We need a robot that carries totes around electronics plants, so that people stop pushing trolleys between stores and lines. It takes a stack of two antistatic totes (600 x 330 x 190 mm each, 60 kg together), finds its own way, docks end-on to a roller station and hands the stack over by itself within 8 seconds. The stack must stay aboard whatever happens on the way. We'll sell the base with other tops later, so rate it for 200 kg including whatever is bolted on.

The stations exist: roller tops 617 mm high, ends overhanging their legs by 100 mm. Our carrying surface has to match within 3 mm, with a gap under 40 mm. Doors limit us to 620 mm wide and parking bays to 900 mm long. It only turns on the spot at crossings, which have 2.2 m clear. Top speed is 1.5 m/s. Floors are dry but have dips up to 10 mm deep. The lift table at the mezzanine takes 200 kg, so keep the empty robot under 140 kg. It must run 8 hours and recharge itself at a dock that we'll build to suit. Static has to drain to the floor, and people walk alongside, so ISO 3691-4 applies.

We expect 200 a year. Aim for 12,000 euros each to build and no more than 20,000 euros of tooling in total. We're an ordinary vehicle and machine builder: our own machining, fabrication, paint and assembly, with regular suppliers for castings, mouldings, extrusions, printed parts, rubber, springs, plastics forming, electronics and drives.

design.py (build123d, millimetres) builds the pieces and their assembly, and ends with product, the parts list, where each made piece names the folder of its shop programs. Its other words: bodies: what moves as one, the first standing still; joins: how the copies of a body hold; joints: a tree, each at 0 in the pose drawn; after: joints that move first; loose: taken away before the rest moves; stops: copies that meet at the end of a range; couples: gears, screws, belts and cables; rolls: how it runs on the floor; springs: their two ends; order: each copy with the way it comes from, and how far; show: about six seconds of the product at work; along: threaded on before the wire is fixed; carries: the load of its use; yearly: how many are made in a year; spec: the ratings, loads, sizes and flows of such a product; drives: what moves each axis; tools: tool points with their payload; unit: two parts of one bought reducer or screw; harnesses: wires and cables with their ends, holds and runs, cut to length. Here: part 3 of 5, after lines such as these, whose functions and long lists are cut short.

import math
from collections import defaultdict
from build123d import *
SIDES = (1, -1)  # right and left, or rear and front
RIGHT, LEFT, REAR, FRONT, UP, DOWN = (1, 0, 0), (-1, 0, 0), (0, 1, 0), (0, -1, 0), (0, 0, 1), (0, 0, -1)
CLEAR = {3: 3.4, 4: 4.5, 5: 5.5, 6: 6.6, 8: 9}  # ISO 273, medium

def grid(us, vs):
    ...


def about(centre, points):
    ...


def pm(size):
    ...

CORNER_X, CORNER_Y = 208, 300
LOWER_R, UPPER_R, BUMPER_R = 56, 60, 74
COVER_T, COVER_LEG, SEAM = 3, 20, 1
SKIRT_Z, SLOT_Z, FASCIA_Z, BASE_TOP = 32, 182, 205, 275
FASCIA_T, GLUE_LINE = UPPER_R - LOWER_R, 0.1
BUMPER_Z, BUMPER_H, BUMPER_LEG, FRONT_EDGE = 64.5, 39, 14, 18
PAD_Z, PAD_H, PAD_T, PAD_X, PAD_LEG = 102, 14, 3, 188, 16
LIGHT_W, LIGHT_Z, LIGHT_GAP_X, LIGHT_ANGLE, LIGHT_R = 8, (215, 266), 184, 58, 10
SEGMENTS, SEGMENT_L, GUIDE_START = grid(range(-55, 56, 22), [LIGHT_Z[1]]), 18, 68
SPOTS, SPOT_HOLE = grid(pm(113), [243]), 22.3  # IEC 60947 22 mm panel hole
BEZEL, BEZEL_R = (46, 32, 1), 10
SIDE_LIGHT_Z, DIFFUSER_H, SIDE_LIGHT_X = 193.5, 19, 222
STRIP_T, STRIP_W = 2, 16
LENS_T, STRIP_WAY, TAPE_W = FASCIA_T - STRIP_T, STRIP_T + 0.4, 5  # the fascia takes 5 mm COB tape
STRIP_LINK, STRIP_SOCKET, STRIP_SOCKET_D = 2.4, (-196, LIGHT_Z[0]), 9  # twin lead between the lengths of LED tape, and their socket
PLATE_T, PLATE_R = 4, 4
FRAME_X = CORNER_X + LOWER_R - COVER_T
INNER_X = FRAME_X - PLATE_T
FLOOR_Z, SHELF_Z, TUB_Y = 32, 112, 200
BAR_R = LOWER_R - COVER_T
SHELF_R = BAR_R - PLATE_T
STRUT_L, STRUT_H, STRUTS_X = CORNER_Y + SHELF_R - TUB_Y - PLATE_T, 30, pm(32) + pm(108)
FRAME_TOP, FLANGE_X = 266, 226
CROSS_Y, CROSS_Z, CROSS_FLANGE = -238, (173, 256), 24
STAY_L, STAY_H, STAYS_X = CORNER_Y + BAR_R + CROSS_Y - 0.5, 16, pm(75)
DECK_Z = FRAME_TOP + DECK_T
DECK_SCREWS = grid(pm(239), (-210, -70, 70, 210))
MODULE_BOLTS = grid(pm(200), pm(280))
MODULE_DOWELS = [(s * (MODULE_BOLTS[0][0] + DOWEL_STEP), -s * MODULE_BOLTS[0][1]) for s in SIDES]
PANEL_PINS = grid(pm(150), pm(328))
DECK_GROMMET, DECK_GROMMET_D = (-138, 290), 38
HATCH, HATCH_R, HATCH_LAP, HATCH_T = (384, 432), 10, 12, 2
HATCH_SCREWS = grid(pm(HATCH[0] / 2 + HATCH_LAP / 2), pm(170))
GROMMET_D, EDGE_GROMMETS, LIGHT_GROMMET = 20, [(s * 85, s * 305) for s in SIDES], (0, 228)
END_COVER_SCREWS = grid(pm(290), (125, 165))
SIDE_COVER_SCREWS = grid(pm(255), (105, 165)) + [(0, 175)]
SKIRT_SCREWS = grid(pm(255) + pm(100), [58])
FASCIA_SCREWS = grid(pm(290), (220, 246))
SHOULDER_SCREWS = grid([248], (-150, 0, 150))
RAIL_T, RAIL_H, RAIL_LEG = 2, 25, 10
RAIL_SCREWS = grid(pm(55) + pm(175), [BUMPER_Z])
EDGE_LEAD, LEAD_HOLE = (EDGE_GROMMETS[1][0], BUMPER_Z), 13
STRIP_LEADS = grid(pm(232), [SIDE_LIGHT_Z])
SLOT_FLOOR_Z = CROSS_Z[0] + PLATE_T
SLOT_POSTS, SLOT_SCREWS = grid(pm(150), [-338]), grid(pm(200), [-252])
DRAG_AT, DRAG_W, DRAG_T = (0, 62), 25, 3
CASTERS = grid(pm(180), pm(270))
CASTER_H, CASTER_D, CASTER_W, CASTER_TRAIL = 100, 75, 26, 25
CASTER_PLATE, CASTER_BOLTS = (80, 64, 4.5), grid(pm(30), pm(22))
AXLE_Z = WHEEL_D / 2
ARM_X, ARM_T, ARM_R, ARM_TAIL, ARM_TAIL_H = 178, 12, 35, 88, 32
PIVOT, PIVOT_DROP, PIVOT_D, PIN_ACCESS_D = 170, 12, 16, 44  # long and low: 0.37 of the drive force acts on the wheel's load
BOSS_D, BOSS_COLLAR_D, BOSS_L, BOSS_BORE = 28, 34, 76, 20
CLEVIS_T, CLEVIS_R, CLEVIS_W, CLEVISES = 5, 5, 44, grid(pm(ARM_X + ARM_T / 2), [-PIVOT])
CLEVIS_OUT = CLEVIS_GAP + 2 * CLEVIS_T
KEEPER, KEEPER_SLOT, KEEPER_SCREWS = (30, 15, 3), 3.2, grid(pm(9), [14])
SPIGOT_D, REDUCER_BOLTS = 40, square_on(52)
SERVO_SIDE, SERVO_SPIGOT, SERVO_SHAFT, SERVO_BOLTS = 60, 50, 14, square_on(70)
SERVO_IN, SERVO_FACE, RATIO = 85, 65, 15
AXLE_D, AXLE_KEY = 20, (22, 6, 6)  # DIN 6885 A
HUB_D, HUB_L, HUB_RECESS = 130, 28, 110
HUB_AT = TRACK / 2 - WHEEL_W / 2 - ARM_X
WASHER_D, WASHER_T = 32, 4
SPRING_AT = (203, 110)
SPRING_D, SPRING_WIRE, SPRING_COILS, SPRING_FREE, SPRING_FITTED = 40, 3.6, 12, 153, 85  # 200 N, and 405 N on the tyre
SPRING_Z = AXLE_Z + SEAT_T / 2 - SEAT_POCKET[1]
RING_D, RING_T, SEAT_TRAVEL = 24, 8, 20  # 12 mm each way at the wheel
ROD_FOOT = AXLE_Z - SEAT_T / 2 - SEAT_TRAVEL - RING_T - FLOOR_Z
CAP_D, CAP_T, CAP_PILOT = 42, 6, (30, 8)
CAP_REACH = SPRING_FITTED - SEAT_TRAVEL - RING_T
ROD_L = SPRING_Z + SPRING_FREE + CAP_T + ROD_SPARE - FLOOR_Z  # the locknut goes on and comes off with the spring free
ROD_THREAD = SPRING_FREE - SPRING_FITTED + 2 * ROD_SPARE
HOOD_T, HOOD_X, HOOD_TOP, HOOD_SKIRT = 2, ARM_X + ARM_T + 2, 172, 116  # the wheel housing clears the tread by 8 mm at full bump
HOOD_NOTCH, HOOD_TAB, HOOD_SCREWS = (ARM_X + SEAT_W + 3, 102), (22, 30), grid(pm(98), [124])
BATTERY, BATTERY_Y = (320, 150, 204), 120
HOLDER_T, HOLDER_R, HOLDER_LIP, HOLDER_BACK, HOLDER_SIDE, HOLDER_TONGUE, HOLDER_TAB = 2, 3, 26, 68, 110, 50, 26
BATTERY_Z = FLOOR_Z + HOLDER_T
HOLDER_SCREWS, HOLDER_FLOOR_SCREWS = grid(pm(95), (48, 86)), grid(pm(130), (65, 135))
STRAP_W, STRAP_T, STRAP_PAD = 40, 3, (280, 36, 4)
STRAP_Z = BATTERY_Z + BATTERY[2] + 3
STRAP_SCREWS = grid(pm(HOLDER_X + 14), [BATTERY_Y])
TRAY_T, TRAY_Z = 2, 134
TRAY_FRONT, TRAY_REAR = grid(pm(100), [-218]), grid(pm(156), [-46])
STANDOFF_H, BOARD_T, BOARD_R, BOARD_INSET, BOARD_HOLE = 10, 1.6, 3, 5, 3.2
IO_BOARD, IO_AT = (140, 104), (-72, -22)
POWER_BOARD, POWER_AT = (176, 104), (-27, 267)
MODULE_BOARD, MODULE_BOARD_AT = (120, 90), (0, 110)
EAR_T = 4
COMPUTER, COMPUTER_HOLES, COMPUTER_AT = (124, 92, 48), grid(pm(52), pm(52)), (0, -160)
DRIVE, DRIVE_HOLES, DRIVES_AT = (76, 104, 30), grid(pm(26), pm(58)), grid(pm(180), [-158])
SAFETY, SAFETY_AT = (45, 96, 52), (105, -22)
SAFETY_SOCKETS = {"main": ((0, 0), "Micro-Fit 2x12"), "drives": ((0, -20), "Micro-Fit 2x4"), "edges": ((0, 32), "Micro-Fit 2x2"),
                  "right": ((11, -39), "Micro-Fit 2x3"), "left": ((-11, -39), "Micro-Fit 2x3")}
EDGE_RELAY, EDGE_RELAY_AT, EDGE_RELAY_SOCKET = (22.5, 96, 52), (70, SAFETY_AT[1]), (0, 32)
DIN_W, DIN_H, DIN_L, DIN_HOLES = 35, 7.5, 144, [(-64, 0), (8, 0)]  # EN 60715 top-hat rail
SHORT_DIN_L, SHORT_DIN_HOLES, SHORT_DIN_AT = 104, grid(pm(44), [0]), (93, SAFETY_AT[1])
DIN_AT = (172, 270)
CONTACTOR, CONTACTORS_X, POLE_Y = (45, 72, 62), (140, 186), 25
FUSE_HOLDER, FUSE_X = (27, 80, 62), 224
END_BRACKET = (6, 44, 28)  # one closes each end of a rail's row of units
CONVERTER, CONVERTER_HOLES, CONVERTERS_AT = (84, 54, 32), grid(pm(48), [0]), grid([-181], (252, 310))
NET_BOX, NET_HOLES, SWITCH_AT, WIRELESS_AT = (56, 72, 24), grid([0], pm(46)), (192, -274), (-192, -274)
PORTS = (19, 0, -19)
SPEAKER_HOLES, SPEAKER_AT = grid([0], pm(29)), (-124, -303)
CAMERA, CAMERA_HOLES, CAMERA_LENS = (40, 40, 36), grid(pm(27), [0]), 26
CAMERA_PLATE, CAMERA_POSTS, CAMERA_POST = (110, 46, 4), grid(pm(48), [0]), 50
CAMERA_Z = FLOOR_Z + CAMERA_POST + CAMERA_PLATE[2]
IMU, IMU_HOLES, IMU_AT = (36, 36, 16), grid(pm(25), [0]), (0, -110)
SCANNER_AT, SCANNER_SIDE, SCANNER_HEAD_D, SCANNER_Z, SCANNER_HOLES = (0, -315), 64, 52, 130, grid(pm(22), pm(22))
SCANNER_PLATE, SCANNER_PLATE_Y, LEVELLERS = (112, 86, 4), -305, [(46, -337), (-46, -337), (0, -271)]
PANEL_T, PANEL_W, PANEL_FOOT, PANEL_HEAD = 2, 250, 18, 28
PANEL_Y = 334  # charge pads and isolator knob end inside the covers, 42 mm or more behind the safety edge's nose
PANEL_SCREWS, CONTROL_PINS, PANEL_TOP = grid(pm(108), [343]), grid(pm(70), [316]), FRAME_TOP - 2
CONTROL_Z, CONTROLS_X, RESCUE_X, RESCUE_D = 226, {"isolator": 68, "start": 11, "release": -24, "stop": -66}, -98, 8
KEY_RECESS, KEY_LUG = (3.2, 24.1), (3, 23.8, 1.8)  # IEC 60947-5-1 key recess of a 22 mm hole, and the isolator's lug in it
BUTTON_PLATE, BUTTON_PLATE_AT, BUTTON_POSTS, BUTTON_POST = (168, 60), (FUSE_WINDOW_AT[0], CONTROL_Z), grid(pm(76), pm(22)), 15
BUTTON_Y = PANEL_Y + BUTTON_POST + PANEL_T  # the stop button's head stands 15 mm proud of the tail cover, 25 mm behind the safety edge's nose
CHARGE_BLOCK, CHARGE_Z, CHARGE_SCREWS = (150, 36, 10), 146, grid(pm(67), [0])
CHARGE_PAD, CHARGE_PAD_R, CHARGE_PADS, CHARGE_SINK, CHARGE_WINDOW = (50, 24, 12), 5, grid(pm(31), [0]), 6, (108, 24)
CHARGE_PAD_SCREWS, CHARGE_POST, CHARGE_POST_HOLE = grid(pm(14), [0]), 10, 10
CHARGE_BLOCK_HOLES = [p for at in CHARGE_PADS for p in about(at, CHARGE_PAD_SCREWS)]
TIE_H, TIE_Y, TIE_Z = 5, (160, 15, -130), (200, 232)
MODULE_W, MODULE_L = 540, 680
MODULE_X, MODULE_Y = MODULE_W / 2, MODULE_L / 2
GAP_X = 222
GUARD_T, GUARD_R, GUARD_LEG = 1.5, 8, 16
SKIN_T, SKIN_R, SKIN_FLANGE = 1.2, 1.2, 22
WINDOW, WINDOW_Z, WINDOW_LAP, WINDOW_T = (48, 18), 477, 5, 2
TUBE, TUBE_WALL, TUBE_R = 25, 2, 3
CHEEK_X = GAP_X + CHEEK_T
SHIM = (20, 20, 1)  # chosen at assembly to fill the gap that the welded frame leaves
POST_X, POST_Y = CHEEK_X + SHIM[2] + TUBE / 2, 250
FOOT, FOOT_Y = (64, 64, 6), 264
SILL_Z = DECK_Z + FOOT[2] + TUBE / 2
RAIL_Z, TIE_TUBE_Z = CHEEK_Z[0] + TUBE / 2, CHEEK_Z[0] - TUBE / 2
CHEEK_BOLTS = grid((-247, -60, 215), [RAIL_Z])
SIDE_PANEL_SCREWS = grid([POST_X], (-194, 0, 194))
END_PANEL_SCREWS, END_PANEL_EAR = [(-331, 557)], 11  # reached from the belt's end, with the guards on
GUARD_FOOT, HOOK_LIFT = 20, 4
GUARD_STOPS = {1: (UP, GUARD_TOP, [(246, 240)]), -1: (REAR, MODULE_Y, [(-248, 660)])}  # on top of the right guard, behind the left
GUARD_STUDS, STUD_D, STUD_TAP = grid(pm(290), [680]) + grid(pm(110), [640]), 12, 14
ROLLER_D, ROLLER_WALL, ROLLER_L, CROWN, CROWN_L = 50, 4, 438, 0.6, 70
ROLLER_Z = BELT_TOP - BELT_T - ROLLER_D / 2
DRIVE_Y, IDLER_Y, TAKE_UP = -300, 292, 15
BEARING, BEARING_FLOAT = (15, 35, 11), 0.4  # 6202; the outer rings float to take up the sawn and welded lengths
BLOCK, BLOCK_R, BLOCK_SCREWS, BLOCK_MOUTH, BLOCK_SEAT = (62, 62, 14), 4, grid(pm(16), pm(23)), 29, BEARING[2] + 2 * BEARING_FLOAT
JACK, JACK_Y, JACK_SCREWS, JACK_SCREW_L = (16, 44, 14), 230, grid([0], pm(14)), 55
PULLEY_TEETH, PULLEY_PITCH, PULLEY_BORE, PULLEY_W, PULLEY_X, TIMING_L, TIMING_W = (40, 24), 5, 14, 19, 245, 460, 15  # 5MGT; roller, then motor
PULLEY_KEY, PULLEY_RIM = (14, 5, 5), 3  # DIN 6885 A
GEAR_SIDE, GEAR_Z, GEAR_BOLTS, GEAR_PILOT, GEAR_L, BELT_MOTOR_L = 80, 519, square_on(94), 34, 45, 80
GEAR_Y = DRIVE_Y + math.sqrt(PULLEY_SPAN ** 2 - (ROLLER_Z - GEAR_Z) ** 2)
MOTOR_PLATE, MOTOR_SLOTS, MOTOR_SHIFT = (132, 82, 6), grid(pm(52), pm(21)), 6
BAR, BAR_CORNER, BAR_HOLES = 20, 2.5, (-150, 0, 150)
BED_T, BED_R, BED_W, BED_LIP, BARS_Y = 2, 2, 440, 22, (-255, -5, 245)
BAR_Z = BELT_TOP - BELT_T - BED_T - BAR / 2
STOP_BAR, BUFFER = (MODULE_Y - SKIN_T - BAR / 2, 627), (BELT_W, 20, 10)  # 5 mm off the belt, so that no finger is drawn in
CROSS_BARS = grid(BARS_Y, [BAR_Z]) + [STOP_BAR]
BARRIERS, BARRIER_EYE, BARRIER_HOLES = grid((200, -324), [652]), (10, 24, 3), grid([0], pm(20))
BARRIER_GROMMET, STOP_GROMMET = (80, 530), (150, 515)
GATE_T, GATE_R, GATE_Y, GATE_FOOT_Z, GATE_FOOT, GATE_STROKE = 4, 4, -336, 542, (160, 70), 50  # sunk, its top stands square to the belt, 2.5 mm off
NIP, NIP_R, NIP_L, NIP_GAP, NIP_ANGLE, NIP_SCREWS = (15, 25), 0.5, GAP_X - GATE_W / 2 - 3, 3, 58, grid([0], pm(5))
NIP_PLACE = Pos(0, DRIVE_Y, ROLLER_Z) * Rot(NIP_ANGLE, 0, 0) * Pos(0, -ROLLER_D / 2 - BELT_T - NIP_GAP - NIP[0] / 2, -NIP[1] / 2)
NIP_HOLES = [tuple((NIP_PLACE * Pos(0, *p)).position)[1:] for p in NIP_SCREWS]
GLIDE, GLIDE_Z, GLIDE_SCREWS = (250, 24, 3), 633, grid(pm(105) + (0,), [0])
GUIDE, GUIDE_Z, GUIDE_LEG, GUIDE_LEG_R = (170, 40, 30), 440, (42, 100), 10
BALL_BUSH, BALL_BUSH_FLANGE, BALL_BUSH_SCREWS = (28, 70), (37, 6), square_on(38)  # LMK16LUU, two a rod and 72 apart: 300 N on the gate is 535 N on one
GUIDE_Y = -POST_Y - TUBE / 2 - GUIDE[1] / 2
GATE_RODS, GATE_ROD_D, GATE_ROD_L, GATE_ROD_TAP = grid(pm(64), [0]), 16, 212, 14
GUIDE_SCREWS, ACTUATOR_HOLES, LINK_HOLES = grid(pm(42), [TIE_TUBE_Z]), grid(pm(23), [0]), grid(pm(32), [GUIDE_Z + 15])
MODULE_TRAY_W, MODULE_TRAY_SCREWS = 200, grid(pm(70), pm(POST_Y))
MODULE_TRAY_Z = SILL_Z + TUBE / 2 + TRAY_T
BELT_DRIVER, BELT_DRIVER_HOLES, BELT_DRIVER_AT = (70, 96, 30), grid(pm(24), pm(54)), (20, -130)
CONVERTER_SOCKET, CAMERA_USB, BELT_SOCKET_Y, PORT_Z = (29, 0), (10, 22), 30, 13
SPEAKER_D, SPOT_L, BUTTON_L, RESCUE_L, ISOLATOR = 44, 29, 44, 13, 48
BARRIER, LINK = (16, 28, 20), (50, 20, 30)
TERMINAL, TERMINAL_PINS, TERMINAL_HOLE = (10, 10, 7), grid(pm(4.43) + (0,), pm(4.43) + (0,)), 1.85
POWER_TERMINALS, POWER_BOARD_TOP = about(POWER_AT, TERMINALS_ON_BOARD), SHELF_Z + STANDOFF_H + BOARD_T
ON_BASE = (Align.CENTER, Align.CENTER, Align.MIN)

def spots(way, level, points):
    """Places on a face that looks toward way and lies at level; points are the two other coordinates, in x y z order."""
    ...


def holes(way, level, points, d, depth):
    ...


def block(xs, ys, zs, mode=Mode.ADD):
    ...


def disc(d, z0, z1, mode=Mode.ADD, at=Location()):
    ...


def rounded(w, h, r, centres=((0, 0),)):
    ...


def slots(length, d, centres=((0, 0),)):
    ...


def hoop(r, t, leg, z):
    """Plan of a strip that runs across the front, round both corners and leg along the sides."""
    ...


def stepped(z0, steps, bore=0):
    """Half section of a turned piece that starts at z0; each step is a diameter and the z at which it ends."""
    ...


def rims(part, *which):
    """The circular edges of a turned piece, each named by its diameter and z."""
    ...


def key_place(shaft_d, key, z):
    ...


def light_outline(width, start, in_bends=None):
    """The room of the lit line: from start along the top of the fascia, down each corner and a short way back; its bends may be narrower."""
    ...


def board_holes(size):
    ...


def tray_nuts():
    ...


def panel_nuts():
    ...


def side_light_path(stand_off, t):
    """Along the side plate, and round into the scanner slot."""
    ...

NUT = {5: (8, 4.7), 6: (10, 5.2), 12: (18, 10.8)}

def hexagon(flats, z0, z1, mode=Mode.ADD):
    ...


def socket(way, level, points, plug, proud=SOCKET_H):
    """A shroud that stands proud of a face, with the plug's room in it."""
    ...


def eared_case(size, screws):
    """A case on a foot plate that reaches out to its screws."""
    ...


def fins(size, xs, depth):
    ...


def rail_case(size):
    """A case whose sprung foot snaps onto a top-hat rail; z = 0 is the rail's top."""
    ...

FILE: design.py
def make_belt_driver():
    with BuildPart() as part:
        eared_case(BELT_DRIVER, BELT_DRIVER_HOLES)
        fins(BELT_DRIVER, pm(18) + pm(24) + pm(30), 12)
        socket(UP, BELT_DRIVER[2], [(0, BELT_SOCKET_Y)], "Micro-Fit 2x3")
        socket(UP, BELT_DRIVER[2], [(0, -BELT_SOCKET_Y)], "Micro-Fit 2x4")
    return part.part


def make_converter():
    with BuildPart() as part:
        eared_case(CONVERTER, CONVERTER_HOLES)
        fins(CONVERTER, range(-36, 15, 6), 10)
        socket(UP, CONVERTER[2], [CONVERTER_SOCKET], "Mini-Fit 2x2")
    return part.part


def make_safety_controller():
    with BuildPart() as part:
        rail_case(SAFETY)
        for at, plug in SAFETY_SOCKETS.values():
            socket(UP, SAFETY[2], [at], plug)
    return part.part


def make_edge_relay():
    with BuildPart() as part:
        rail_case(EDGE_RELAY)
        socket(UP, EDGE_RELAY[2], [EDGE_RELAY_SOCKET], "Micro-Fit 2x5")
    return part.part


def make_power_terminal():
    with BuildPart() as part:
        Box(*TERMINAL, align=ON_BASE)
        with Locations(*((x, y, -1.25) for x, y in TERMINAL_PINS)):
            Box(1.1, 1.1, 2.5)
        holes(UP, TERMINAL[2], [(0, 0)], 5, 6.4)
    return part.part


def make_contactor():
    with BuildPart() as part:
        rail_case(CONTACTOR)
        holes(UP, CONTACTOR[2], grid([0], pm(POLE_Y)), 6.5, 1)
        socket(UP, CONTACTOR[2], [(0, 0)], "Micro-Fit 2x4", 1)  # coil, mirror contact and two auxiliary contacts
    return part.part


def make_fuse_holder():
    w, l, h = FUSE_HOLDER
    with BuildPart() as part:
        rail_case(FUSE_HOLDER)
        block(pm(w / 2 - 3), pm(15), (h, h + 8))  # the carrier that swings out with the fuse
        holes(UP, h, grid([0], pm(POLE_Y)), 6.5, 1)
    return part.part


def make_end_bracket():
    with BuildPart() as part:
        rail_case(END_BRACKET)
    return part.part


def make_ethernet_switch():
    with BuildPart() as part:
        eared_case(NET_BOX, NET_HOLES)
        socket(LEFT, -NET_BOX[0] / 2, grid(PORTS, [PORT_Z]), "RJ45", 1)
        socket(UP, NET_BOX[2], [(0, 0)], "JST XH 2")
    return part.part


def make_wireless_client():
    w, l, h = NET_BOX
    with BuildPart() as part:
        eared_case(NET_BOX, NET_HOLES)
        socket(RIGHT, w / 2, [(PORTS[0], PORT_Z)], "RJ45", 1)
        socket(UP, h, [(0, 0)], "JST XH 2")
    return part.part


def make_aerial():
    with BuildPart() as part:
        revolve(stepped(0, [(8, 6), (10, 36)]))
        fillet(rims(part, (10, 36)), 3)
    return part.part


def make_speaker():
    with BuildPart() as part:
        extrude(rounded(14, 2 * SPEAKER_HOLES[0][1] + 12, 5), EAR_T)
        disc(SPEAKER_D, 0, 26)
        with Locations((0, 0, 20)):
            Cone(6, SPEAKER_D / 2 - 3, 6, align=ON_BASE, mode=Mode.SUBTRACT)
        holes(UP, EAR_T, SPEAKER_HOLES, CLEAR[4], EAR_T)
    return part.part


def make_floor_camera():
    with BuildPart() as part:
        eared_case(CAMERA, CAMERA_HOLES)
        disc(CAMERA_LENS, -3, 0)
        socket(FRONT, -CAMERA[1] / 2, [CAMERA_USB], "USB-C", 1)
    return part.part


def make_inertial_unit():
    with BuildPart() as part:
        eared_case(IMU, IMU_HOLES)
        socket(UP, IMU[2], [(0, 0)], "JST XH 4")
    return part.part


def make_laser_scanner():
    body = SLOT_FLOOR_Z - 2 - SCANNER_Z
    with BuildPart() as part:
        extrude(rounded(SCANNER_SIDE, SCANNER_SIDE, 6), body)
        disc(SCANNER_HEAD_D, body, body + 8)
        with Locations((0, 0, body + 8)):
            Cone(SCANNER_HEAD_D / 2 - 4, SCANNER_HEAD_D / 2 - 1, 22, align=ON_BASE)  # optical window
        disc(SCANNER_HEAD_D, body + 30, body + 36)
        holes(DOWN, 0, SCANNER_HOLES, 4, 8)
    return part.part


def make_safety_edge(depth):
    """At least 18 mm deep across the end of the robot and round its corners; its back takes the rail."""
    # The chamber and switch strip inside the profile are drawn solid
    with BuildPart() as part:
        plan = rounded(2 * (CORNER_X + BUMPER_R), 2 * (CORNER_Y + LOWER_R + depth), BUMPER_R)
        extrude(Plane.XY.offset(BUMPER_Z) * plan, BUMPER_H / 2, both=True)
        fillet(part.edges().filter_by(Plane.XY), 4)
        extrude(rounded(2 * (CORNER_X + LOWER_R), 2 * (CORNER_Y + LOWER_R), LOWER_R), SLOT_Z, mode=Mode.SUBTRACT)
        split(bisect_by=Plane.XZ.offset(CORNER_Y - BUMPER_LEG))
        extrude(hoop(LOWER_R + RAIL_T, RAIL_T + 1, RAIL_LEG + 1, BUMPER_Z), RAIL_H / 2 + 0.2, both=True, mode=Mode.SUBTRACT)
    return part.part


def make_front_led_strip():
    """Five straight lengths, stuck by their backs to the floor of the groove; only the soldered leads between them take its bends."""
    with BuildPart() as part:
        extrude(hoop(LOWER_R + STRIP_T, STRIP_T, COVER_LEG, FASCIA_Z), BASE_TOP - FASCIA_Z)
        add(light_outline(TAPE_W, 0, STRIP_LINK), mode=Mode.INTERSECT)
    return part.part


def make_side_led_strip():
    with BuildPart() as part:
        extrude(side_light_path(0, STRIP_T), STRIP_W / 2, both=True)
    return part.part


def make_spot_lamp():
    """A flat lit ring round a sunk middle."""
    with BuildPart() as part:
        revolve(stepped(-SPOT_L, [(22, 0), (25, 1.5)]))
        fillet(rims(part, (25, 1.5)), 1)
        disc(9, 0.5, 1.5, Mode.SUBTRACT)
    return part.part


def make_stop_button():
    with BuildPart() as part:
        revolve(stepped(-BUTTON_L, [(21, -16), (22, 0), (30, 8), (20, 13), (40, 24)]))
        fillet(rims(part, (40, 24)), 6)
    return part.part


def make_push_button():
    with BuildPart() as part:
        revolve(stepped(-BUTTON_L, [(21, -16), (22, 0), (29, 7), (22, 9)]))
    return part.part


def make_rescue_socket():
    """Takes a 24 V pack, which frees the brakes when the battery is flat."""
    with BuildPart() as part:
        revolve(stepped(-RESCUE_L, [(6.5, -8), (RESCUE_D, 0), (10, 2)]))
        revolve(stepped(-9, [(5.6, 2)], 2), mode=Mode.SUBTRACT)  # for a 5.5 x 2.1 barrel plug
    return part.part


def make_socket_nut():
    with BuildPart() as part:
        hexagon(13, 0, 4)
        disc(RESCUE_D, 0, 4, Mode.SUBTRACT)
    return part.part


def make_isolator():
    """The switch body stands behind the panel; its neck takes a ring nut in front, and a lug takes the handle's torque."""
    neck = 22
    with BuildPart() as part:
        extrude(rounded(ISOLATOR, ISOLATOR, 4), -ISOLATOR)
        disc(neck, 0, 10)
        block(pm(KEY_LUG[0] / 2), (neck / 2 - KEY_LUG[1], 0), (0, KEY_LUG[2]))
        block(pm(3), pm(3), (10, 20))
    return part.part


def make_isolator_knob():
    with BuildPart() as part:
        disc(36, 10, 15)
        extrude(Plane.XY.offset(15) * slots(36, 11), 11)
        block(pm(2.95), pm(2.95), (10, 20), Mode.SUBTRACT)
    return part.part


def make_ring_nut():
    with BuildPart() as part:
        hexagon(27, 0, 5)
        disc(22, 0, 5, Mode.SUBTRACT)
    return part.part


def make_light_barrier():
    with BuildPart() as part:
        eared_case(BARRIER, BARRIER_HOLES)
        extrude(rounded(*(size - 1 for size in BARRIER_EYE)), -3)
    return part.part


def make_reflector():
    """Its prisms stand on the side that lies on the conveyor's side, and look through the window in it."""
    with BuildPart() as part:
        eared_case((*BARRIER[:2], EAR_T), BARRIER_HOLES)
        extrude(rounded(*(size - 1 for size in BARRIER_EYE)), -3)
    return part.part

def make_optical_link():
    rise = WINDOW_Z - LINK_HOLES[0][1]
    with BuildPart() as part:
        extrude(rounded(2 * LINK_HOLES[0][0] + 12, 46, 3, [(0, rise - 11)]), EAR_T)
        extrude(rounded(*LINK[:2], 2, [(0, rise)]), LINK[2])
        for s in SIDES:  # sender and receiver
            disc(9, LINK[2], LINK[2] + 1.5, at=Pos(s * 10, rise))
        holes(UP, EAR_T, [(x, 0) for x, _ in LINK_HOLES], CLEAR[4], EAR_T)
    return part.part


# ---- Where each copy stands, what it moves with and what joins it, in the order of assembly
PLACES, BODIES, JOINS, ORDER = defaultdict(list), defaultdict(list, frame=[]), [], []
HERE, HALF_TURN = Location(), Rot(0, 0, 180)
HAND = {1: "right", -1: "left"}


def put(piece, *places, body="frame"):
    """Stands copies of a piece in the product, and gives their names."""
    first = len(PLACES[piece]) + 1
    PLACES[piece] += places
    names = [f"{piece}-{first + k}" for k in range(len(places))]
    BODIES[body] += names
    return names


def step(names, way, travel):
    """way is a direction, or a list of moves from the place outward."""
    return {"put": names, "path": way} if isinstance(way[0], tuple) else {"put": names, "from": way, "travel": travel}


def fit(steps, piece, places, way=None, travel=40, body="frame", **joins):
    """One step: the copies come from way (or along their own z), and are joined as in weld="Chassis pan-1"."""
    places = places if isinstance(places, list) else [places]
    names = put(piece, *places, body=body)
    steps.append(step(names, way or [round(c, 6) for c in Plane(places[0]).z_dir], travel))
    JOINS.extend([name, other, how] for name in names for how, others in joins.items() for other in ([others] if isinstance(others, str) else others))
    return names[-1]


def fit_group(name, steps, way, travel=40):
    ORDER.extend([{"group": name, "steps": steps}, step(["@" + name], way, travel)])


def mount(steps, piece, at, z, screws, travel=60):
    """An eared unit and its screws."""
    fit(steps, piece, Pos(*at, z), UP, travel)
    fit(steps, "Cap screw M4x8", spots(UP, z + EAR_T, about(at, screws)))


def flipped(side, z):
    """Serves the left side with a right-hand piece that is the same above and below z."""
    return Pos(0, 0, z) * Rot(0, 0 if side > 0 else 180, 0)


def turned(side):
    return HERE if side > 0 else HALF_TURN


def weld_frame():
    pan = fit(ORDER, "Chassis pan", HERE)
    fit(ORDER, "Caster pad", spots(UP, CASTER_H, CASTERS), DOWN, weld=pan)
    fit(ORDER, "Pivot clevis", [Pos(*at, FLOOR_Z) * turned(s) for s, at in zip(SIDES, CLEVISES)], weld=pan)
    plates = [fit(ORDER, f"{HAND[s].title()} side plate", HERE, (s, 0, 0), 60, weld=pan) for s in SIDES]
    member = fit(ORDER, "Cross member", HERE, FRONT, 90, weld=plates)
    fit(ORDER, "Fascia stay", [spots(RIGHT, x, [(CROSS_Y - STAY_L / 2, FASCIA_Z + SEAM + STAY_H / 2)])[0] for x in STAYS_X], FRONT, weld=member)
    for s in SIDES:
        middle = [(-s * (TUB_Y + PLATE_T + STRUT_L / 2), BUMPER_Z)]
        fit(ORDER, "Bumper strut", [spots(RIGHT, x, middle)[0] for x in STRUTS_X], (0, -s, 0), weld=pan)
        fit(ORDER, "Bumper bar", turned(s), (0, -s, 0), 80, weld=plates + ORDER[-1]["put"])
    for s, plate in zip(SIDES, plates):
        fit(ORDER, "Clinch nut M8", spots(DOWN, FRAME_TOP - PLATE_T, [p for p in DECK_SCREWS if s * p[0] > 0]), travel=15, press=plate)
    fit(ORDER, "Grommet", spots(UP, SHELF_Z, EDGE_GROMMETS), travel=15, snap=pan)
    for k, s in enumerate(SIDES, 1):
        fit(ORDER, "Lead bush", turned(s) * spots(REAR, -CORNER_Y - SHELF_R, [EDGE_LEAD])[0], travel=20, press=f"Bumper bar-{k}")
    fit(ORDER, "Short lead bush", spots(REAR, CROSS_Y + PLATE_T, STRIP_LEADS), travel=20, press="Cross member-1")
    fit(ORDER, "Grommet", spots(FRONT, CROSS_Y, [LIGHT_GROMMET]), travel=15, snap="Cross member-1")


def fit_casters():
    for k, at in enumerate(CASTERS, 1):
        unit = put("Caster plate", Pos(*at)) + put("Caster fork", Pos(*at), body=f"caster fork {k}")
        unit += put("Caster wheel", *spots(RIGHT, at[0], [(at[1] + CASTER_TRAIL, CASTER_D / 2)]), body=f"caster wheel {k}")
        ORDER.append({"put": unit, "from": DOWN, "travel": 110})
        fit(ORDER, "Cap screw M8x16", spots(DOWN, CASTER_H - CASTER_PLATE[2], about(at, CASTER_BOLTS)))


def fit_drive(s):
    arm, wheel, rotor = (f"{HAND[s]} {link}" for link in ("arm", "wheel", "rotor"))
    out, inward, shaft = (s, 0, 0), (-s, 0, 0), f"Reducer output-{SIDES.index(s) + 1}"
    base = Plane((s * ARM_X, 0, AXLE_Z), x_dir=REAR, z_dir=out).location
    servo = Plane((s * (ARM_X - SERVO_IN), -SERVO_FACE, AXLE_Z), x_dir=LEFT, z_dir=REAR).location
    pivot, spring = base * Pos(-PIVOT, -s * PIVOT_DROP, ARM_T / 2), Pos(s * SPRING_AT[0], SPRING_AT[1])
    rod = fit(ORDER, "Guide rod", spring * Pos(0, 0, FLOOR_Z), UP, 60)
    fit(ORDER, "Button screw M6x16", spring * Pos(0, 0, FLOOR_Z - PLATE_T) * Rot(180, 0, 0))
    fit(ORDER, "Stop ring", spring * Pos(0, 0, FLOOR_Z + ROD_FOOT), UP, ROD_L, glue=rod)

    steps = []
    plate = fit(steps, "Swing arm", base if s > 0 else base * Pos(0, 0, ARM_T) * Rot(180, 0, 0), body=arm)
    boss = fit(steps, "Pivot boss", pivot, out, 60, arm, weld=plate)
    fit(steps, "Spring seat", spring * Pos(0, 0, AXLE_Z), REAR, body=arm, weld=plate)
    for end in SIDES:
        fit(steps, "Pivot bush", pivot * flipped(end, end * BOSS_L / 2), body=arm, press=boss)
    unit = put("Reducer case", base, body=arm) + put("Reducer output", base, body=wheel) + put("Reducer input", servo, body=rotor)
    steps.append({"put": unit, "from": inward, "travel": 60})
    fit(steps, "Cap screw M5x20", [base * p for p in spots(UP, ARM_T, REDUCER_BOLTS)], body=arm)
    unit = [put(piece, servo, body=arm)[0] for piece in ("Servo stator", "Servo brake", "Servo encoder")] + put("Servo rotor", servo, body=rotor)
    steps.append({"put": unit, "from": FRONT, "travel": 40})
    fit(steps, "Cap screw M5x16", [servo * p for p in spots(DOWN, -7, SERVO_BOLTS)], body=arm)
    fit(steps, "Wheel key", base * key_place(AXLE_D, AXLE_KEY, HUB_AT + HUB_L / 2 - 0.5), travel=15, body=wheel, press=shaft)
    fit_group(f"{HAND[s]} drive", steps, [(0, 0, 180), (-s * 5, 0, 0), (0, 0, 80)])

    ear = Plane((pivot * Pos(0, 0, CLEVIS_OUT / 2)).position, x_dir=(0, s, 0), z_dir=out).location
    fit(ORDER, "Pivot pin", ear * Rot(0, 0, 90), out, 140)
    fit(ORDER, "Pin keeper", ear, [(0, 0, 5), (s * 15, 0, 0), (0, 0, -15), (s * 50, 0, 0)])
    fit(ORDER, "Cap screw M4x8", [ear * p for p in spots(UP, KEEPER[2], KEEPER_SCREWS)])
    steps, hub_at = [], base * Pos(0, 0, HUB_AT)
    hub = fit(steps, "Wheel hub", hub_at, body=wheel)
    fit(steps, "Wheel tread", hub_at, out, 60, wheel, overmould=hub)
    fit_group(wheel, steps, out, 80)
    fit(ORDER, "Wheel washer", hub_at * Pos(0, 0, HUB_L), body=wheel)
    fit(ORDER, "Cap screw M6x16", hub_at * Pos(0, 0, HUB_L + WASHER_T), body=wheel, glue=shaft)  # thread-locking compound
    fit(ORDER, f"{HAND[s].title()} wheel housing", HERE, [(0, 0, 72), (-s * 35, 0, 0), (0, 0, 170)])
    fit(ORDER, "Button screw M4x5", spots(inward, s * (INNER_X - HOOD_T), HOOD_SCREWS), travel=80)

    fit(ORDER, "Suspension spring", spring * Pos(0, 0, SPRING_Z), UP, 200)
    steps, cap_at = [], spring * Pos(0, 0, SPRING_Z + SPRING_FITTED)
    cap = fit(steps, "Spring cap", cap_at)
    fit(steps, "Stop ring", cap_at * Pos(0, 0, -CAP_REACH - RING_T), DOWN, glue=cap)
    fit_group(f"{HAND[s]} spring cap", steps, UP, 180)
    fit(ORDER, "Locknut M12", cap_at * Pos(0, 0, CAP_T), travel=ROD_THREAD)


def row_ends(left, right, y, z):
    """Places of the end brackets beside a row of units that fills a rail from left to right."""
    return [Pos(x, y, z + DIN_H) for x in (left - END_BRACKET[0] / 2, right + END_BRACKET[0] / 2)]


def fit_tub_electrics():
    fit(ORDER, "Spacer M4x50", spots(UP, FLOOR_Z, CAMERA_POSTS))
    fit(ORDER, "Camera plate", Pos(0, 0, FLOOR_Z + CAMERA_POST))
    fit(ORDER, "Cap screw M4x10", spots(UP, CAMERA_Z, CAMERA_POSTS))
    mount(ORDER, "Floor camera", (0, 0), CAMERA_Z, CAMERA_HOLES)
    mount(ORDER, "Inertial unit", IMU_AT, FLOOR_Z, IMU_HOLES)
    steps = []
    holder = fit(steps, "Battery holder", HERE)
    fit(steps, "Clinch nut M5", spots(FRONT, TUB_Y - HOLDER_T, HOLDER_SCREWS), press=holder)
    fit(steps, "Clinch nut M5", spots(DOWN, STRAP_Z - HOLDER_T, STRAP_SCREWS), press=holder)
    fit_group("battery holder", steps, UP, 250)
    wall = TUB_Y + PLATE_T
    fit(ORDER, "Drag strap", spots(REAR, wall, [DRAG_AT]))
    fit(ORDER, "Black screw M4x8", spots(REAR, wall + DRAG_T, [DRAG_AT]))
    fit(ORDER, "Cap screw M5x8", spots(REAR, wall, HOLDER_SCREWS))
    fit(ORDER, "Sunk screw M3x6", spots(UP, BATTERY_Z, HOLDER_FLOOR_SCREWS))

    fit(ORDER, "Spacer M4x100", spots(UP, FLOOR_Z, TRAY_REAR))
    fit(ORDER, "Spacer M4x20", spots(UP, SHELF_Z, TRAY_FRONT))
    steps, under = [], TRAY_Z - TRAY_T
    tray = fit(steps, "Electronics tray", Pos(0, 0, under))
    fit(steps, "Clinch nut M4", spots(DOWN, under, tray_nuts()), press=tray)
    fit_board(steps, "IO board", IO_BOARD, IO_AT, under, tray)
    mount(steps, "Computer", COMPUTER_AT, TRAY_Z, COMPUTER_HOLES)
    for at in DRIVES_AT:
        mount(steps, "Servo drive", at, TRAY_Z, DRIVE_HOLES)
    rail = fit(steps, "Short mounting rail", Pos(*SHORT_DIN_AT, TRAY_Z))
    fit(steps, "Button screw M4x6", spots(UP, TRAY_Z + 1, about(SHORT_DIN_AT, SHORT_DIN_HOLES)))
    fit(steps, "Safety controller", Pos(*SAFETY_AT, TRAY_Z + DIN_H), snap=rail)
    fit(steps, "Edge relay", Pos(*EDGE_RELAY_AT, TRAY_Z + DIN_H), snap=rail)
    ends = row_ends(EDGE_RELAY_AT[0] - EDGE_RELAY[0] / 2, SAFETY_AT[0] + SAFETY[0] / 2, SHORT_DIN_AT[1], TRAY_Z)
    fit(steps, "End bracket", ends, snap=rail)
    fit_group("electronics tray", steps, UP, 150)
    fit(ORDER, "Cap screw M4x8", spots(UP, TRAY_Z, TRAY_FRONT + TRAY_REAR))


def fit_board(steps, piece, size, at, z, sheet=None, terminals=()):
    """A board on six posts: standoffs clinched into a sheet, or spacers screwed into the frame."""
    posts = about(at, board_holes(size))
    if sheet:
        fit(steps, "Board standoff", spots(UP, z, posts), DOWN, press=sheet)
    else:
        fit(steps, "Spacer M3x10", spots(UP, z, posts))
    if terminals:
        soldered = []
        board = fit(soldered, piece, Pos(*at, z + STANDOFF_H))
        fit(soldered, "Power terminal", spots(UP, POWER_BOARD_TOP, terminals), solder=board)
        fit(soldered, "Button screw M5x6", spots(UP, POWER_BOARD_TOP + TERMINAL[2], terminals))
        fit_group("power board", soldered, UP)
    else:
        fit(steps, piece, Pos(*at, z + STANDOFF_H))
    fit(steps, "Cap screw M3x6", spots(UP, z + STANDOFF_H + BOARD_T, posts))


def fit_front_electrics():
    stick_ties("Chassis pan-1", UP, SHELF_Z, RIGHT, front1=(-40, -240), front2=(100, -240))
    mount(ORDER, "Ethernet switch", SWITCH_AT, SHELF_Z, NET_HOLES, travel=20)
    unit = put("Wireless client", Pos(*WIRELESS_AT, SHELF_Z)) + put("Aerial", *spots(UP, SHELF_Z + NET_BOX[2],
                                                                                     about(WIRELESS_AT, grid(pm(17), [-28]))))
    ORDER.append({"put": unit, "from": FRONT, "travel": 130})
    fit(ORDER, "Cap screw M4x8", spots(UP, SHELF_Z + EAR_T, about(WIRELESS_AT, NET_HOLES)))
    mount(ORDER, "Speaker", SPEAKER_AT, SHELF_Z, SPEAKER_HOLES)
    steps, under = [], SCANNER_Z - SCANNER_PLATE[2]
    fit(ORDER, "Levelling screw", spots(DOWN, SHELF_Z - PLATE_T, LEVELLERS))
    for z in (SHELF_Z, under - NUT[5][1]):
        fit(ORDER, "Nut M5", spots(UP, z, LEVELLERS), travel=30)
    fit(steps, "Scanner plate", Pos(0, SCANNER_PLATE_Y, under))
    fit(steps, "Laser scanner", Pos(*SCANNER_AT, SCANNER_Z))
    fit(steps, "Cap screw M4x10", spots(DOWN, under, about(SCANNER_AT, SCANNER_HOLES)))
    fit_group("scanner", steps, UP, 30)
    fit(ORDER, "Nut M5", spots(UP, SCANNER_Z, LEVELLERS), travel=25)


def fit_rear_electrics():
    stick_ties("Chassis pan-1", UP, SHELF_Z, RIGHT, edge1=(20, 321.5))
    rail = fit(ORDER, "Mounting rail", Pos(*DIN_AT, SHELF_Z))
    fit(ORDER, "Button screw M4x6", spots(UP, SHELF_Z + 1, about(DIN_AT, DIN_HOLES)))
    for piece, x in (("Fuse holder", FUSE_X), ("Contactor", CONTACTORS_X[1]), ("Contactor", CONTACTORS_X[0])):
        fit(ORDER, piece, Pos(x, DIN_AT[1], SHELF_Z + DIN_H), [(0, 0, 15), (0, 150, 0)], snap=rail)
    ends = row_ends(CONTACTORS_X[0] - CONTACTOR[0] / 2, FUSE_X + FUSE_HOLDER[0] / 2, DIN_AT[1], SHELF_Z)
    fit(ORDER, "End bracket", ends, [(0, 0, 15), (0, 150, 0)], snap=rail)
    fit_board(ORDER, "Power board", POWER_BOARD, POWER_AT, SHELF_Z, terminals=POWER_TERMINALS)
    for piece, at in zip(("Converter 24 V", "Converter 12 V"), CONVERTERS_AT):
        mount(ORDER, piece, at, SHELF_Z, CONVERTER_HOLES)

    steps = []
    panel = fit(steps, "Control panel", HERE)
    fit(steps, "Clinch nut M4", spots(FRONT, PANEL_Y - PANEL_T, panel_nuts()), press=panel)
    isolator = spots(REAR, PANEL_Y, [(CONTROLS_X["isolator"], CONTROL_Z)])[0]
    switch = fit(steps, "Isolator", isolator * Pos(0, 0, -PANEL_T), FRONT)
    fit(steps, "Ring nut", isolator)
    fit(steps, "Isolator knob", isolator * Pos(0, 0, -PANEL_T), press=switch)
    charge, pad_back = spots(REAR, PANEL_Y, [(0, CHARGE_Z)])[0], CHARGE_BLOCK[2] - CHARGE_SINK
    fit(steps, "Charge block", charge)
    fit(steps, "Sunk screw M4x16", [charge * p for p in spots(UP, CHARGE_BLOCK[2], CHARGE_SCREWS)])
    fit(steps, "Charge pad", [charge * p for p in spots(UP, pad_back, CHARGE_PADS)])
    fit(steps, "Cap screw M4x10", [charge * p for p in spots(DOWN, 0, CHARGE_BLOCK_HOLES)])
    fit(steps, "Terminal post", [charge * p for p in spots(DOWN, pad_back, CHARGE_PADS)])
    fit(steps, "Terminal screw", [charge * p for p in spots(DOWN, pad_back - CHARGE_POST, CHARGE_PADS)])
    fit_group("control panel", steps, REAR, 80)
    fit(ORDER, "Cap screw M4x8", spots(UP, SHELF_Z + PANEL_T, PANEL_SCREWS))


def fit_buttons():
    steps, posts = [], about(BUTTON_PLATE_AT, BUTTON_POSTS)
    fit(ORDER, "Spacer M4x15", spots(REAR, PANEL_Y, posts))
    fit(steps, "Button plate", spots(FRONT, BUTTON_Y, [BUTTON_PLATE_AT]))
    for piece, name in (("Release switch", "release"), ("Start button", "start"), ("Stop button", "stop")):
        fit_control(steps, piece, spots(REAR, BUTTON_Y, [(CONTROLS_X[name], CONTROL_Z)])[0], PANEL_T)
    fit(steps, "Rescue socket", spots(REAR, BUTTON_Y, [(RESCUE_X, CONTROL_Z)]))
    fit(steps, "Socket nut", spots(FRONT, BUTTON_Y - PANEL_T, [(RESCUE_X, CONTROL_Z)]))
    fit_group("button plate", steps, REAR, 80)
    fit(ORDER, "Black screw M4x8", spots(REAR, BUTTON_Y, posts))


def fit_control(steps, piece, place, sheet):
    fit(steps, piece, place, travel=60)
    fit(steps, "Ring nut", place * Pos(0, 0, -sheet) * Rot(180, 0, 0), travel=60)


def fit_battery():
    fit(ORDER, "Battery", Pos(0, BATTERY_Y, BATTERY_Z), UP, 250)
    steps = []
    strap = fit(steps, "Battery strap", Pos(0, BATTERY_Y, STRAP_Z))
    fit(steps, "Strap pad", Pos(0, BATTERY_Y, STRAP_Z - STRAP_PAD[2]), DOWN, glue=strap)
    fit_group("battery strap", steps, UP, 60)
    fit(ORDER, "Cap screw M5x10", spots(UP, STRAP_Z + STRAP_T, STRAP_SCREWS))


TIE_MOUNTS = {}


def stick_ties(carrier, way, level, along, **points):
    """Self-adhesive tie mounts; the bundle passes over each in the direction along."""
    places = [Plane(p.position, x_dir=Vector(along).cross(Vector(way)), z_dir=way).location for p in spots(way, level, points.values())]
    fit(ORDER, "Tie mount", places, way, 25, glue=carrier)
    for key, name, place in zip(points, ORDER[-1]["put"], places):
        TIE_MOUNTS[key] = (name, place.position, Vector(way), along)


def stick_base_ties():
    low, high = TIE_Z
    stick_ties("Electronics tray-1", UP, TRAY_Z, RIGHT, control=(100, -88), edge0=(-105, -90))
    stick_ties("Electronics tray-1", UP, TRAY_Z, FRONT, front0=(-127, -155))
    stick_ties("Cross member-1", REAR, CROSS_Y + PLATE_T, RIGHT,
               **{f"{hand} {name}": (s * x, LIGHT_GROMMET[1]) for s, hand in HAND.items() for name, x in (("inner", 102), ("outer", 190))})
    stick_ties("Cross member-1", REAR, CROSS_Y + PLATE_T, RIGHT, speed0=(-30, 200), speed1=(30, 200))
    for s in SIDES:
        stick_ties(f"{HAND[s].title()} side plate-1", (-s, 0, 0), s * INNER_X, FRONT, **{f"{HAND[s]}{k}": (y, low) for k, y in enumerate(TIE_Y)})
    stick_ties("Left side plate-1", RIGHT, -INNER_X, FRONT, link0=(175, high), link1=(65, high))


def fit_base_covers():
    fit(ORDER, "Spacer M4x65", spots(UP, SHELF_Z, SLOT_POSTS))
    fit(ORDER, "Slot floor", Pos(0, 0, SLOT_FLOOR_Z), FRONT, 130)
    fit(ORDER, "Black screw M4x8", spots(UP, SLOT_FLOOR_Z + COVER_T, SLOT_POSTS + SLOT_SCREWS))
    skin = CORNER_X + LOWER_R
    for s, piece, edge in zip(SIDES, ("Front cover", "Rear cover"), ("Safety edge", "Rear safety edge")):
        steps, end, away = [], turned(s), (0, -s, 0)
        cover = fit(steps, piece, end)
        for side in SIDES:
            fit(steps, "Corner pad", end * flipped(side, PAD_Z) * Pos(CORNER_X, -CORNER_Y), (s * side, -s, 0), glue=cover)
        studded, name = [], piece.split()[0].lower() + " rail"
        rail = fit(studded, "Bumper rail", end)
        fit(studded, "Clinch stud", [end * p for p in spots(REAR, -CORNER_Y - LOWER_R - RAIL_T, RAIL_SCREWS)], away, press=rail)
        ORDER.append({"group": name, "steps": studded})
        steps.append(step(["@" + name], away, 90))
        fit(steps, "Locknut M5", [end * p for p in spots(REAR, -CORNER_Y - BAR_R, RAIL_SCREWS)])
        fit(steps, edge, end, away, 90, glue=rail)
        fit_group(piece.lower(), steps, away, 90)  # comes off as one; the bumper bar backs it
        for side in SIDES:
            fit(ORDER, "Cover screw M4x8", [end * p for p in spots((side, 0, 0), side * skin, END_COVER_SCREWS[2:])])
    for s in SIDES:
        out = (s, 0, 0)
        for piece, screws in (("Skirt", SKIRT_SCREWS), ("Side cover", SIDE_COVER_SCREWS)):
            fit(ORDER, piece, turned(s) * Plane.YZ.offset(FRAME_X).location)
            fit(ORDER, "Cover screw M4x8", spots(out, s * skin, screws))
        strip = fit(ORDER, "Side LED strip", flipped(s, SIDE_LIGHT_Z), out, 60, glue=f"{HAND[s].title()} side plate-1")
        fit(ORDER, "Side diffuser", flipped(s, SIDE_LIGHT_Z), out, 60, glue=strip)


def fit_upper_cover(name, steps, s):
    fit_group(name, steps, (0, -s, 0), 90)
    for side in SIDES:
        fit(ORDER, "Black screw M4x12", [turned(s) * p for p in spots((side, 0, 0), side * (CORNER_X + UPPER_R), FASCIA_SCREWS[2:])])


def fit_fascia():
    steps, turn = [], math.radians(LIGHT_ANGLE)
    backing = fit(steps, "Fascia backing", HERE)
    fascia = fit(steps, "Fascia", HERE, FRONT, 90, glue=backing)
    strip = put("Front LED strip", HERE)
    steps.append({"put": strip, "in_place": "threaded"})  # drawn through behind the bars on its liner, then pressed down along the groove
    JOINS.append([*strip, backing, "glue"])
    for s, hand in HAND.items():
        fit(steps, f"{hand.title()} light guide", HERE, (s * math.sin(turn), -math.cos(turn), 0), glue=fascia)
    fit(steps, "Light segment", spots(FRONT, LENS_T - CORNER_Y - UPPER_R, SEGMENTS), glue=fascia)
    fit(steps, "Lamp bezel", spots(FRONT, -CORNER_Y - UPPER_R, SPOTS))
    for place in spots(FRONT, -CORNER_Y - UPPER_R - BEZEL[2], SPOTS):
        fit_control(steps, "Spot lamp", place, BEZEL[2] + FASCIA_T + COVER_T)
    fit_upper_cover("fascia", steps, 1)


def fit_tail_cover():
    steps, pad_at = [], [tuple(sum(c) / 2 for c in zip(*FASCIA_SCREWS[:2]))]
    cover = fit(steps, "Tail cover", HALF_TURN)
    for s in SIDES:
        fit(steps, "Cover pad", spots((-s, 0, 0), s * (CORNER_X + UPPER_R - COVER_T), pad_at), glue=cover)
    fit_upper_cover("tail cover", steps, -1)


def close_base():
    steps = []
    deck = fit(steps, "Deck", Pos(0, 0, FRAME_TOP))
    fit(steps, "Clinch nut M8", spots(DOWN, FRAME_TOP, MODULE_BOLTS), press=deck)
    fit(steps, "Dowel", spots(UP, FRAME_TOP, MODULE_DOWELS + PANEL_PINS), press=deck)
    fit(steps, "Dowel", spots(DOWN, DECK_Z, CONTROL_PINS), press=deck)
    fit(steps, "Deck grommet", Pos(*DECK_GROMMET, DECK_Z), snap=deck)
    fit_group("deck", steps, UP, 40)
    fit(ORDER, "Sunk screw M8x16", spots(UP, DECK_Z, DECK_SCREWS))
    fit(ORDER, "Hatch", Pos(0, 0, DECK_Z))
    fit(ORDER, "Black screw M4x8", spots(UP, DECK_Z + HATCH_T, HATCH_SCREWS))
    for s in SIDES:
        fit(ORDER, "Shoulder cover", turned(s), (s, 0, 0))
        fit(ORDER, "Cap screw M4x8", [turned(s) * p for p in spots(UP, BASE_TOP, SHOULDER_SCREWS)])


def fit_module_frame():
    steps, posts = [], {}
    sill = fit(steps, "Frame sill", Pos(0, POST_Y, SILL_Z))
    for s in SIDES:
        posts[s, 1] = fit(steps, "Frame post", Pos(s * POST_X, POST_Y, (SILL_Z + RAIL_Z) / 2) * Rot(0, 90, 0), UP, weld=sill)
        rail = fit(steps, "Frame rail", Pos(s * POST_X, 0, RAIL_Z) * Rot(0, 0, 90), weld=posts[s, 1])
        fit(steps, "Frame sleeve", spots((s, 0, 0), s * POST_X, CHEEK_BOLTS), weld=rail)
        posts[s, -1] = fit(steps, "Frame post", Pos(s * POST_X, -POST_Y, (SILL_Z + RAIL_Z) / 2) * Rot(0, 90, 0), DOWN, weld=rail)
    fit(steps, "Frame sill", Pos(0, -POST_Y, SILL_Z), DOWN, weld=[posts[s, -1] for s in SIDES])
    for k, e in enumerate(SIDES, 1):
        fit(steps, "Frame tie", Pos(0, e * POST_Y, TIE_TUBE_Z), (0, e, 0), weld=[posts[s, e] for s in SIDES])
        fit(steps, "Frame foot", [turned(e) * p for p in spots(UP, DECK_Z, MODULE_BOLTS[::2])], DOWN, weld=f"Frame sill-{k}")
    fit(steps, "Frame sleeve", spots(FRONT, -POST_Y, GUIDE_SCREWS), weld="Frame tie-2")
    for k, s in enumerate(SIDES, 1):
        fit(steps, "Rivet nut", spots(UP, SILL_Z + TUBE / 2, [p for p in MODULE_TRAY_SCREWS if s * p[1] > 0]), crimp=f"Frame sill-{k}")
        fit(steps, "Rivet nut", [turned(s) * p for p in spots(UP, RAIL_Z + TUBE / 2, SIDE_PANEL_SCREWS)], crimp=f"Frame rail-{k}")
    fit_group("module frame", steps, UP, 40)
    fit(ORDER, "Cap screw M8x20", spots(UP, DECK_Z + FOOT[2], MODULE_BOLTS))

    steps, under = [], MODULE_TRAY_Z - TRAY_T
    tray = fit(steps, "Module tray", Pos(0, 0, under))
    fit(steps, "Clinch nut M4", spots(DOWN, under, about(BELT_DRIVER_AT, BELT_DRIVER_HOLES)), press=tray)
    fit_board(steps, "Module board", MODULE_BOARD, MODULE_BOARD_AT, under, tray)
    mount(steps, "Belt driver", BELT_DRIVER_AT, MODULE_TRAY_Z, BELT_DRIVER_HOLES)
    fit_group("module tray", steps, [(0, 0, 15), (0, MODULE_L, 0)])
    fit(ORDER, "Cap screw M4x10", spots(UP, MODULE_TRAY_Z, MODULE_TRAY_SCREWS))
    stick_ties(tray, UP, MODULE_TRAY_Z, REAR, belt=(20, -10), gate0=(-40, -165), gate1=(-40, -25), optical0=(-75, -165), optical1=(-75, -25))
    stick_ties(tray, UP, MODULE_TRAY_Z, FRONT, riser=(-70, 205))


def fit_gate():
    steps, guide_at, rods = [], Pos(0, GUIDE_Y, GUIDE_Z), about((0, GUIDE_Y), GATE_RODS)
    fit(steps, "Gate guide", guide_at)
    for s, z in zip(SIDES, (GUIDE_Z + GUIDE[2], GUIDE_Z - GUIDE_LEG[1])):
        fit(steps, "Gate bush", spots((0, 0, s), z, rods), travel=80)
        fit(steps, "Cap screw M4x12", spots((0, 0, s), z + s * BALL_BUSH_FLANGE[1], [p for at in rods for p in about(at, BALL_BUSH_SCREWS)]))
    steps.append({"put": put("Gate actuator", guide_at) + put("Actuator rod", guide_at, body="gate"), "from": DOWN, "travel": 110})
    fit(steps, "Cap screw M4x40", spots(UP, GUIDE_Z + GUIDE[2], about((0, GUIDE_Y), ACTUATOR_HOLES)))
    fit(steps, "Gate rod", spots(UP, GATE_FOOT_Z, rods), UP, GATE_ROD_L, "gate")
    front = GUIDE_Y - GUIDE[1] / 2
    fit(steps, "Optical link", spots(FRONT, front, [(0, LINK_HOLES[0][1])]))
    fit(steps, "Cap screw M4x12", spots(FRONT, front - EAR_T, LINK_HOLES))
    fit(steps, "Gate", HERE, body="gate")
    fit(steps, "Glide strip", spots(REAR, GATE_Y + GATE_T, [(0, GLIDE_Z)]), body="gate")
    fit(steps, "Sunk screw M3x6", spots(REAR, GATE_Y + GATE_T + GLIDE[2], about((0, GLIDE_Z), GLIDE_SCREWS)), body="gate")
    fit(steps, "Cap screw M8x16", spots(UP, GATE_FOOT_Z + GATE_T, rods), body="gate")
    fit(steps, "Cap screw M5x12", spots(UP, GATE_FOOT_Z + GATE_T, [(0, GUIDE_Y)]), body="gate")
    fit_group("gate", steps, FRONT, 60)
    fit(ORDER, "Cap screw M6x40", spots(REAR, TUBE / 2 - POST_Y, GUIDE_SCREWS))


def build_roller(name, y, journals):
    """Journals pressed into the tube; gives the name of each, right then left."""
    steps, ends = [], [Plane((s * ROLLER_L / 2, y, ROLLER_Z), x_dir=FRONT, z_dir=(s, 0, 0)).location for s in SIDES]
    tube = fit(steps, "Roller tube", spots(RIGHT, 0, [(y, ROLLER_Z)]), body=name)
    names = [fit(steps, piece, end, body=name, press=tube) for piece, end in zip(journals, ends)]
    ORDER.append({"group": name, "steps": steps})
    return dict(zip(SIDES, names))


def fit_belt_drive(steps):
    """Both flanged pulleys slide on together, with the toothed belt round them."""
    pulleys, keys = [], {}
    for piece, shaft, y, z, keyed_toward, body in (("Roller pulley", "Drive journal-1", DRIVE_Y, ROLLER_Z, FRONT, "drive roller"),
                                                   ("Pulley", "Gearmotor shaft-1", GEAR_Y, GEAR_Z, REAR, "gear shaft")):
        place = Plane((PULLEY_X, y, z), x_dir=keyed_toward, z_dir=RIGHT).location
        keys[body] = place * key_place(PULLEY_BORE, PULLEY_KEY, PULLEY_W / 2)
        fit(steps, "Pulley key", keys[body], travel=15, body=body, press=shaft)
        pulleys += put(piece, place, body=body)
    middle = (PULLEY_X + PULLEY_W / 2, (DRIVE_Y + GEAR_Y) / 2, (ROLLER_Z + GEAR_Z) / 2)
    belt = put("Timing belt", Plane(middle, x_dir=(0, GEAR_Y - DRIVE_Y, GEAR_Z - ROLLER_Z), z_dir=RIGHT).location)
    looped = {"put": belt, "in_place": "wound"}  # the endless belt is looped over the loose pulleys
    ORDER.append({"group": "belt drive", "steps": [{"put": pulleys}, looped]})
    steps.append(step(["@belt drive"], RIGHT, 40))
    for body, key in keys.items():
        fit(steps, "Set screw M4x6", key * Pos(0, 0, PULLEY_KEY[2] + 6), travel=15, body=body)

def fit_conveyor():
    journals = {"drive roller": build_roller("drive roller", DRIVE_Y, ("Drive journal", "Journal")),
                "idler": build_roller("idler", IDLER_Y, ("Journal", "Journal"))}
    for s in SIDES:
        steps = []
        side = fit(steps, f"{HAND[s].title()} conveyor side", Pos(s * GAP_X, 0, 0))
        fit(steps, "Clinch nut M6", spots((-s, 0, 0), s * GAP_X, CHEEK_BOLTS), press=side)
        ORDER.append({"group": f"{HAND[s]} side", "steps": steps})
    steps = [{"put": ["@right side"]}]
    fit(steps, "Cross bar", [Pos(0, *p) for p in CROSS_BARS], LEFT)
    fit(steps, "Cap screw M6x20", spots(RIGHT, CHEEK_X, CROSS_BARS))
    fit(steps, "Slider bed", Pos(0, 0, BAR_Z))
    for s, y in zip(SIDES, (BARS_Y[-1], BARS_Y[0])):
        fit(steps, "Button screw M5x12", spots((0, s, 0), y + s * (BAR / 2 + BED_T), grid(BAR_HOLES, [BAR_Z])))
    fit(steps, "Stop buffer", spots(FRONT, STOP_BAR[0] - BAR / 2, [(0, STOP_BAR[1])]), glue=f"Cross bar-{len(CROSS_BARS)}")

    motor, face = [], GAP_X - MOTOR_PLATE[2]
    gear_at = spots(RIGHT, face, [(GEAR_Y, GEAR_Z)])[0]
    fit(motor, "Motor plate", gear_at)
    motor.append({"put": put("Belt gearmotor", gear_at) + put("Gearmotor shaft", gear_at, body="gear shaft"), "from": LEFT, "travel": 60})
    fit(motor, "Cap screw M5x50", spots(LEFT, face - GEAR_L, about((GEAR_Y, GEAR_Z), GEAR_BOLTS)), travel=60)
    ORDER.append({"group": "belt motor", "steps": motor})
    steps.append({"put": ["@belt motor"], "from": LEFT, "travel": 60})
    fit(steps, "Cap screw M5x12", spots(LEFT, face, about((GEAR_Y, GEAR_Z), MOTOR_SLOTS)))
    steps += [{"put": ["@" + name], "from": LEFT, "travel": 60} for name in journals]
    fit(steps, "Conveyor belt", spots(RIGHT, 0, [((DRIVE_Y + IDLER_Y) / 2, ROLLER_Z)]), LEFT, 480)
    steps.append({"put": ["@left side"], "from": LEFT, "travel": 40})
    fit(steps, "Cap screw M6x20", spots(LEFT, -CHEEK_X, CROSS_BARS))
    for s in SIDES:
        out, x = (s, 0, 0), s * CHEEK_X
        for name, y, housing, head in (("drive roller", DRIVE_Y, "Bearing block", "Sunk"), ("idler", IDLER_Y, "Tension block", "Cap")):
            seat = spots(out, x, [(y, ROLLER_Z)])
            bearing = seat[0] * Pos(0, 0, BEARING_FLOAT)
            rings = put("Bearing inner ring", bearing, body=name) + put("Bearing outer ring", bearing)
            steps.append({"put": rings, "from": out, "travel": 45})
            JOINS.append([rings[0], journals[name][s], "press"])
            fit(steps, housing, seat, travel=45)
            fit(steps, f"{head} screw M5x20", spots(out, x + s * BLOCK[2], about((y, ROLLER_Z), BLOCK_SCREWS)))
        fit(steps, "Nip guard", NIP_PLACE * turned(s) * Pos(GAP_X - NIP_L / 2, 0, 0), DOWN, 100)
        fit(steps, "Cap screw M4x16", spots(out, x, NIP_HOLES))
        fit(steps, "Jack block", spots(out, x, [(JACK_Y, ROLLER_Z)]))
        fit(steps, "Cap screw M5x20", spots(out, x + s * JACK[2], about((JACK_Y, ROLLER_Z), JACK_SCREWS)))
        jack = [(x + s * JACK[2] / 2, ROLLER_Z)]
        fit(steps, "Nut M6", [p * Rot(0, 0, 30) for p in spots(FRONT, JACK_Y - JACK[0] / 2, jack)])
        fit(steps, "Jack screw", spots(FRONT, IDLER_Y - BLOCK[0] / 2 - JACK_SCREW_L, jack), travel=60)
    fit_belt_drive(steps)
    for s, piece, grommets in ((-1, "Light barrier", [BARRIER_GROMMET, STOP_GROMMET]), (1, "Reflector", [STOP_GROMMET])):
        out = (s, 0, 0)
        fit(steps, piece, spots(out, s * CHEEK_X, BARRIERS))
        fit(steps, "Cap screw M4x10", spots(out, s * (CHEEK_X + EAR_T), [p for at in BARRIERS for p in about(at, BARRIER_HOLES)]))
        fit(steps, "Side grommet", spots(out, s * CHEEK_X, grommets), snap=f"{HAND[s].title()} conveyor side-1")
    fit_group("conveyor", steps, UP, 200)
    for s in SIDES:
        fit(ORDER, "Cap screw M6x40", spots((s, 0, 0), s * (POST_X + TUBE / 2), CHEEK_BOLTS), travel=50)
        fit(ORDER, "Shim", spots(RIGHT, s * (CHEEK_X + SHIM[2] / 2), CHEEK_BOLTS), UP, 25)
    stick_ties("Left conveyor side-1", LEFT, -CHEEK_X, REAR, barrier1=(10, 570), barrier2=(-130, 570), barrier3=(-238, BARRIERS[1][1]))
    stick_ties("Left conveyor side-1", LEFT, -CHEEK_X, UP, barrier0=(135, 600))
    for s, hand in HAND.items():
        stick_ties(f"{hand.title()} conveyor side-1", (s, 0, 0), s * CHEEK_X, REAR, **{f"{hand} stop": (205, 530)})


def close_module():
    steps = []
    panel = fit(steps, "Front panel", HERE)
    fit(steps, "Window", spots(REAR, SKIN_T - MODULE_Y, [(0, WINDOW_Z)]), glue=panel)
    fit_group("front panel", steps, [(0, 0, HOOK_LIFT), (0, -70, 0)])
    for s in SIDES:
        fit(ORDER, "Black screw M4x8", spots((-s, 0, 0), s * (GAP_X - SKIN_T), END_PANEL_SCREWS), [(-s * 25, 0, 0), (0, -40, 0)])
    fit(ORDER, "Rear panel", HALF_TURN, [(0, 0, HOOK_LIFT), (0, 70, 0)])
    fit(ORDER, "Button screw M5x12", spots(REAR, MODULE_Y, grid(BAR_HOLES, [STOP_BAR[1]])))
    for s, hand in HAND.items():
        steps, inward = [], (-s, 0, 0)
        fit(ORDER, "Side panel", turned(s), [(0, 0, HOOK_LIFT), (s * 60, 0, 0)])
        fit(ORDER, "Button screw M4x10", [turned(s) * p for p in spots(UP, RAIL_Z + TUBE / 2 + SKIN_T, SIDE_PANEL_SCREWS)], travel=15)
        guard = fit(steps, f"{hand.title()} guard", turned(s))
        fit(steps, "Guard stud", spots(inward, s * (MODULE_X - GUARD_T), GUARD_STUDS), weld=guard)  # short-cycle stud welds
        fit_control(steps, "Stop button", spots(*GUARD_STOPS[s])[0], GUARD_T)
        fit_group(f"{hand} guard", steps, (s, 0, 0), 70)
        fit(ORDER, "Sunk screw M6x16", spots(inward, s * GAP_X, GUARD_STUDS))
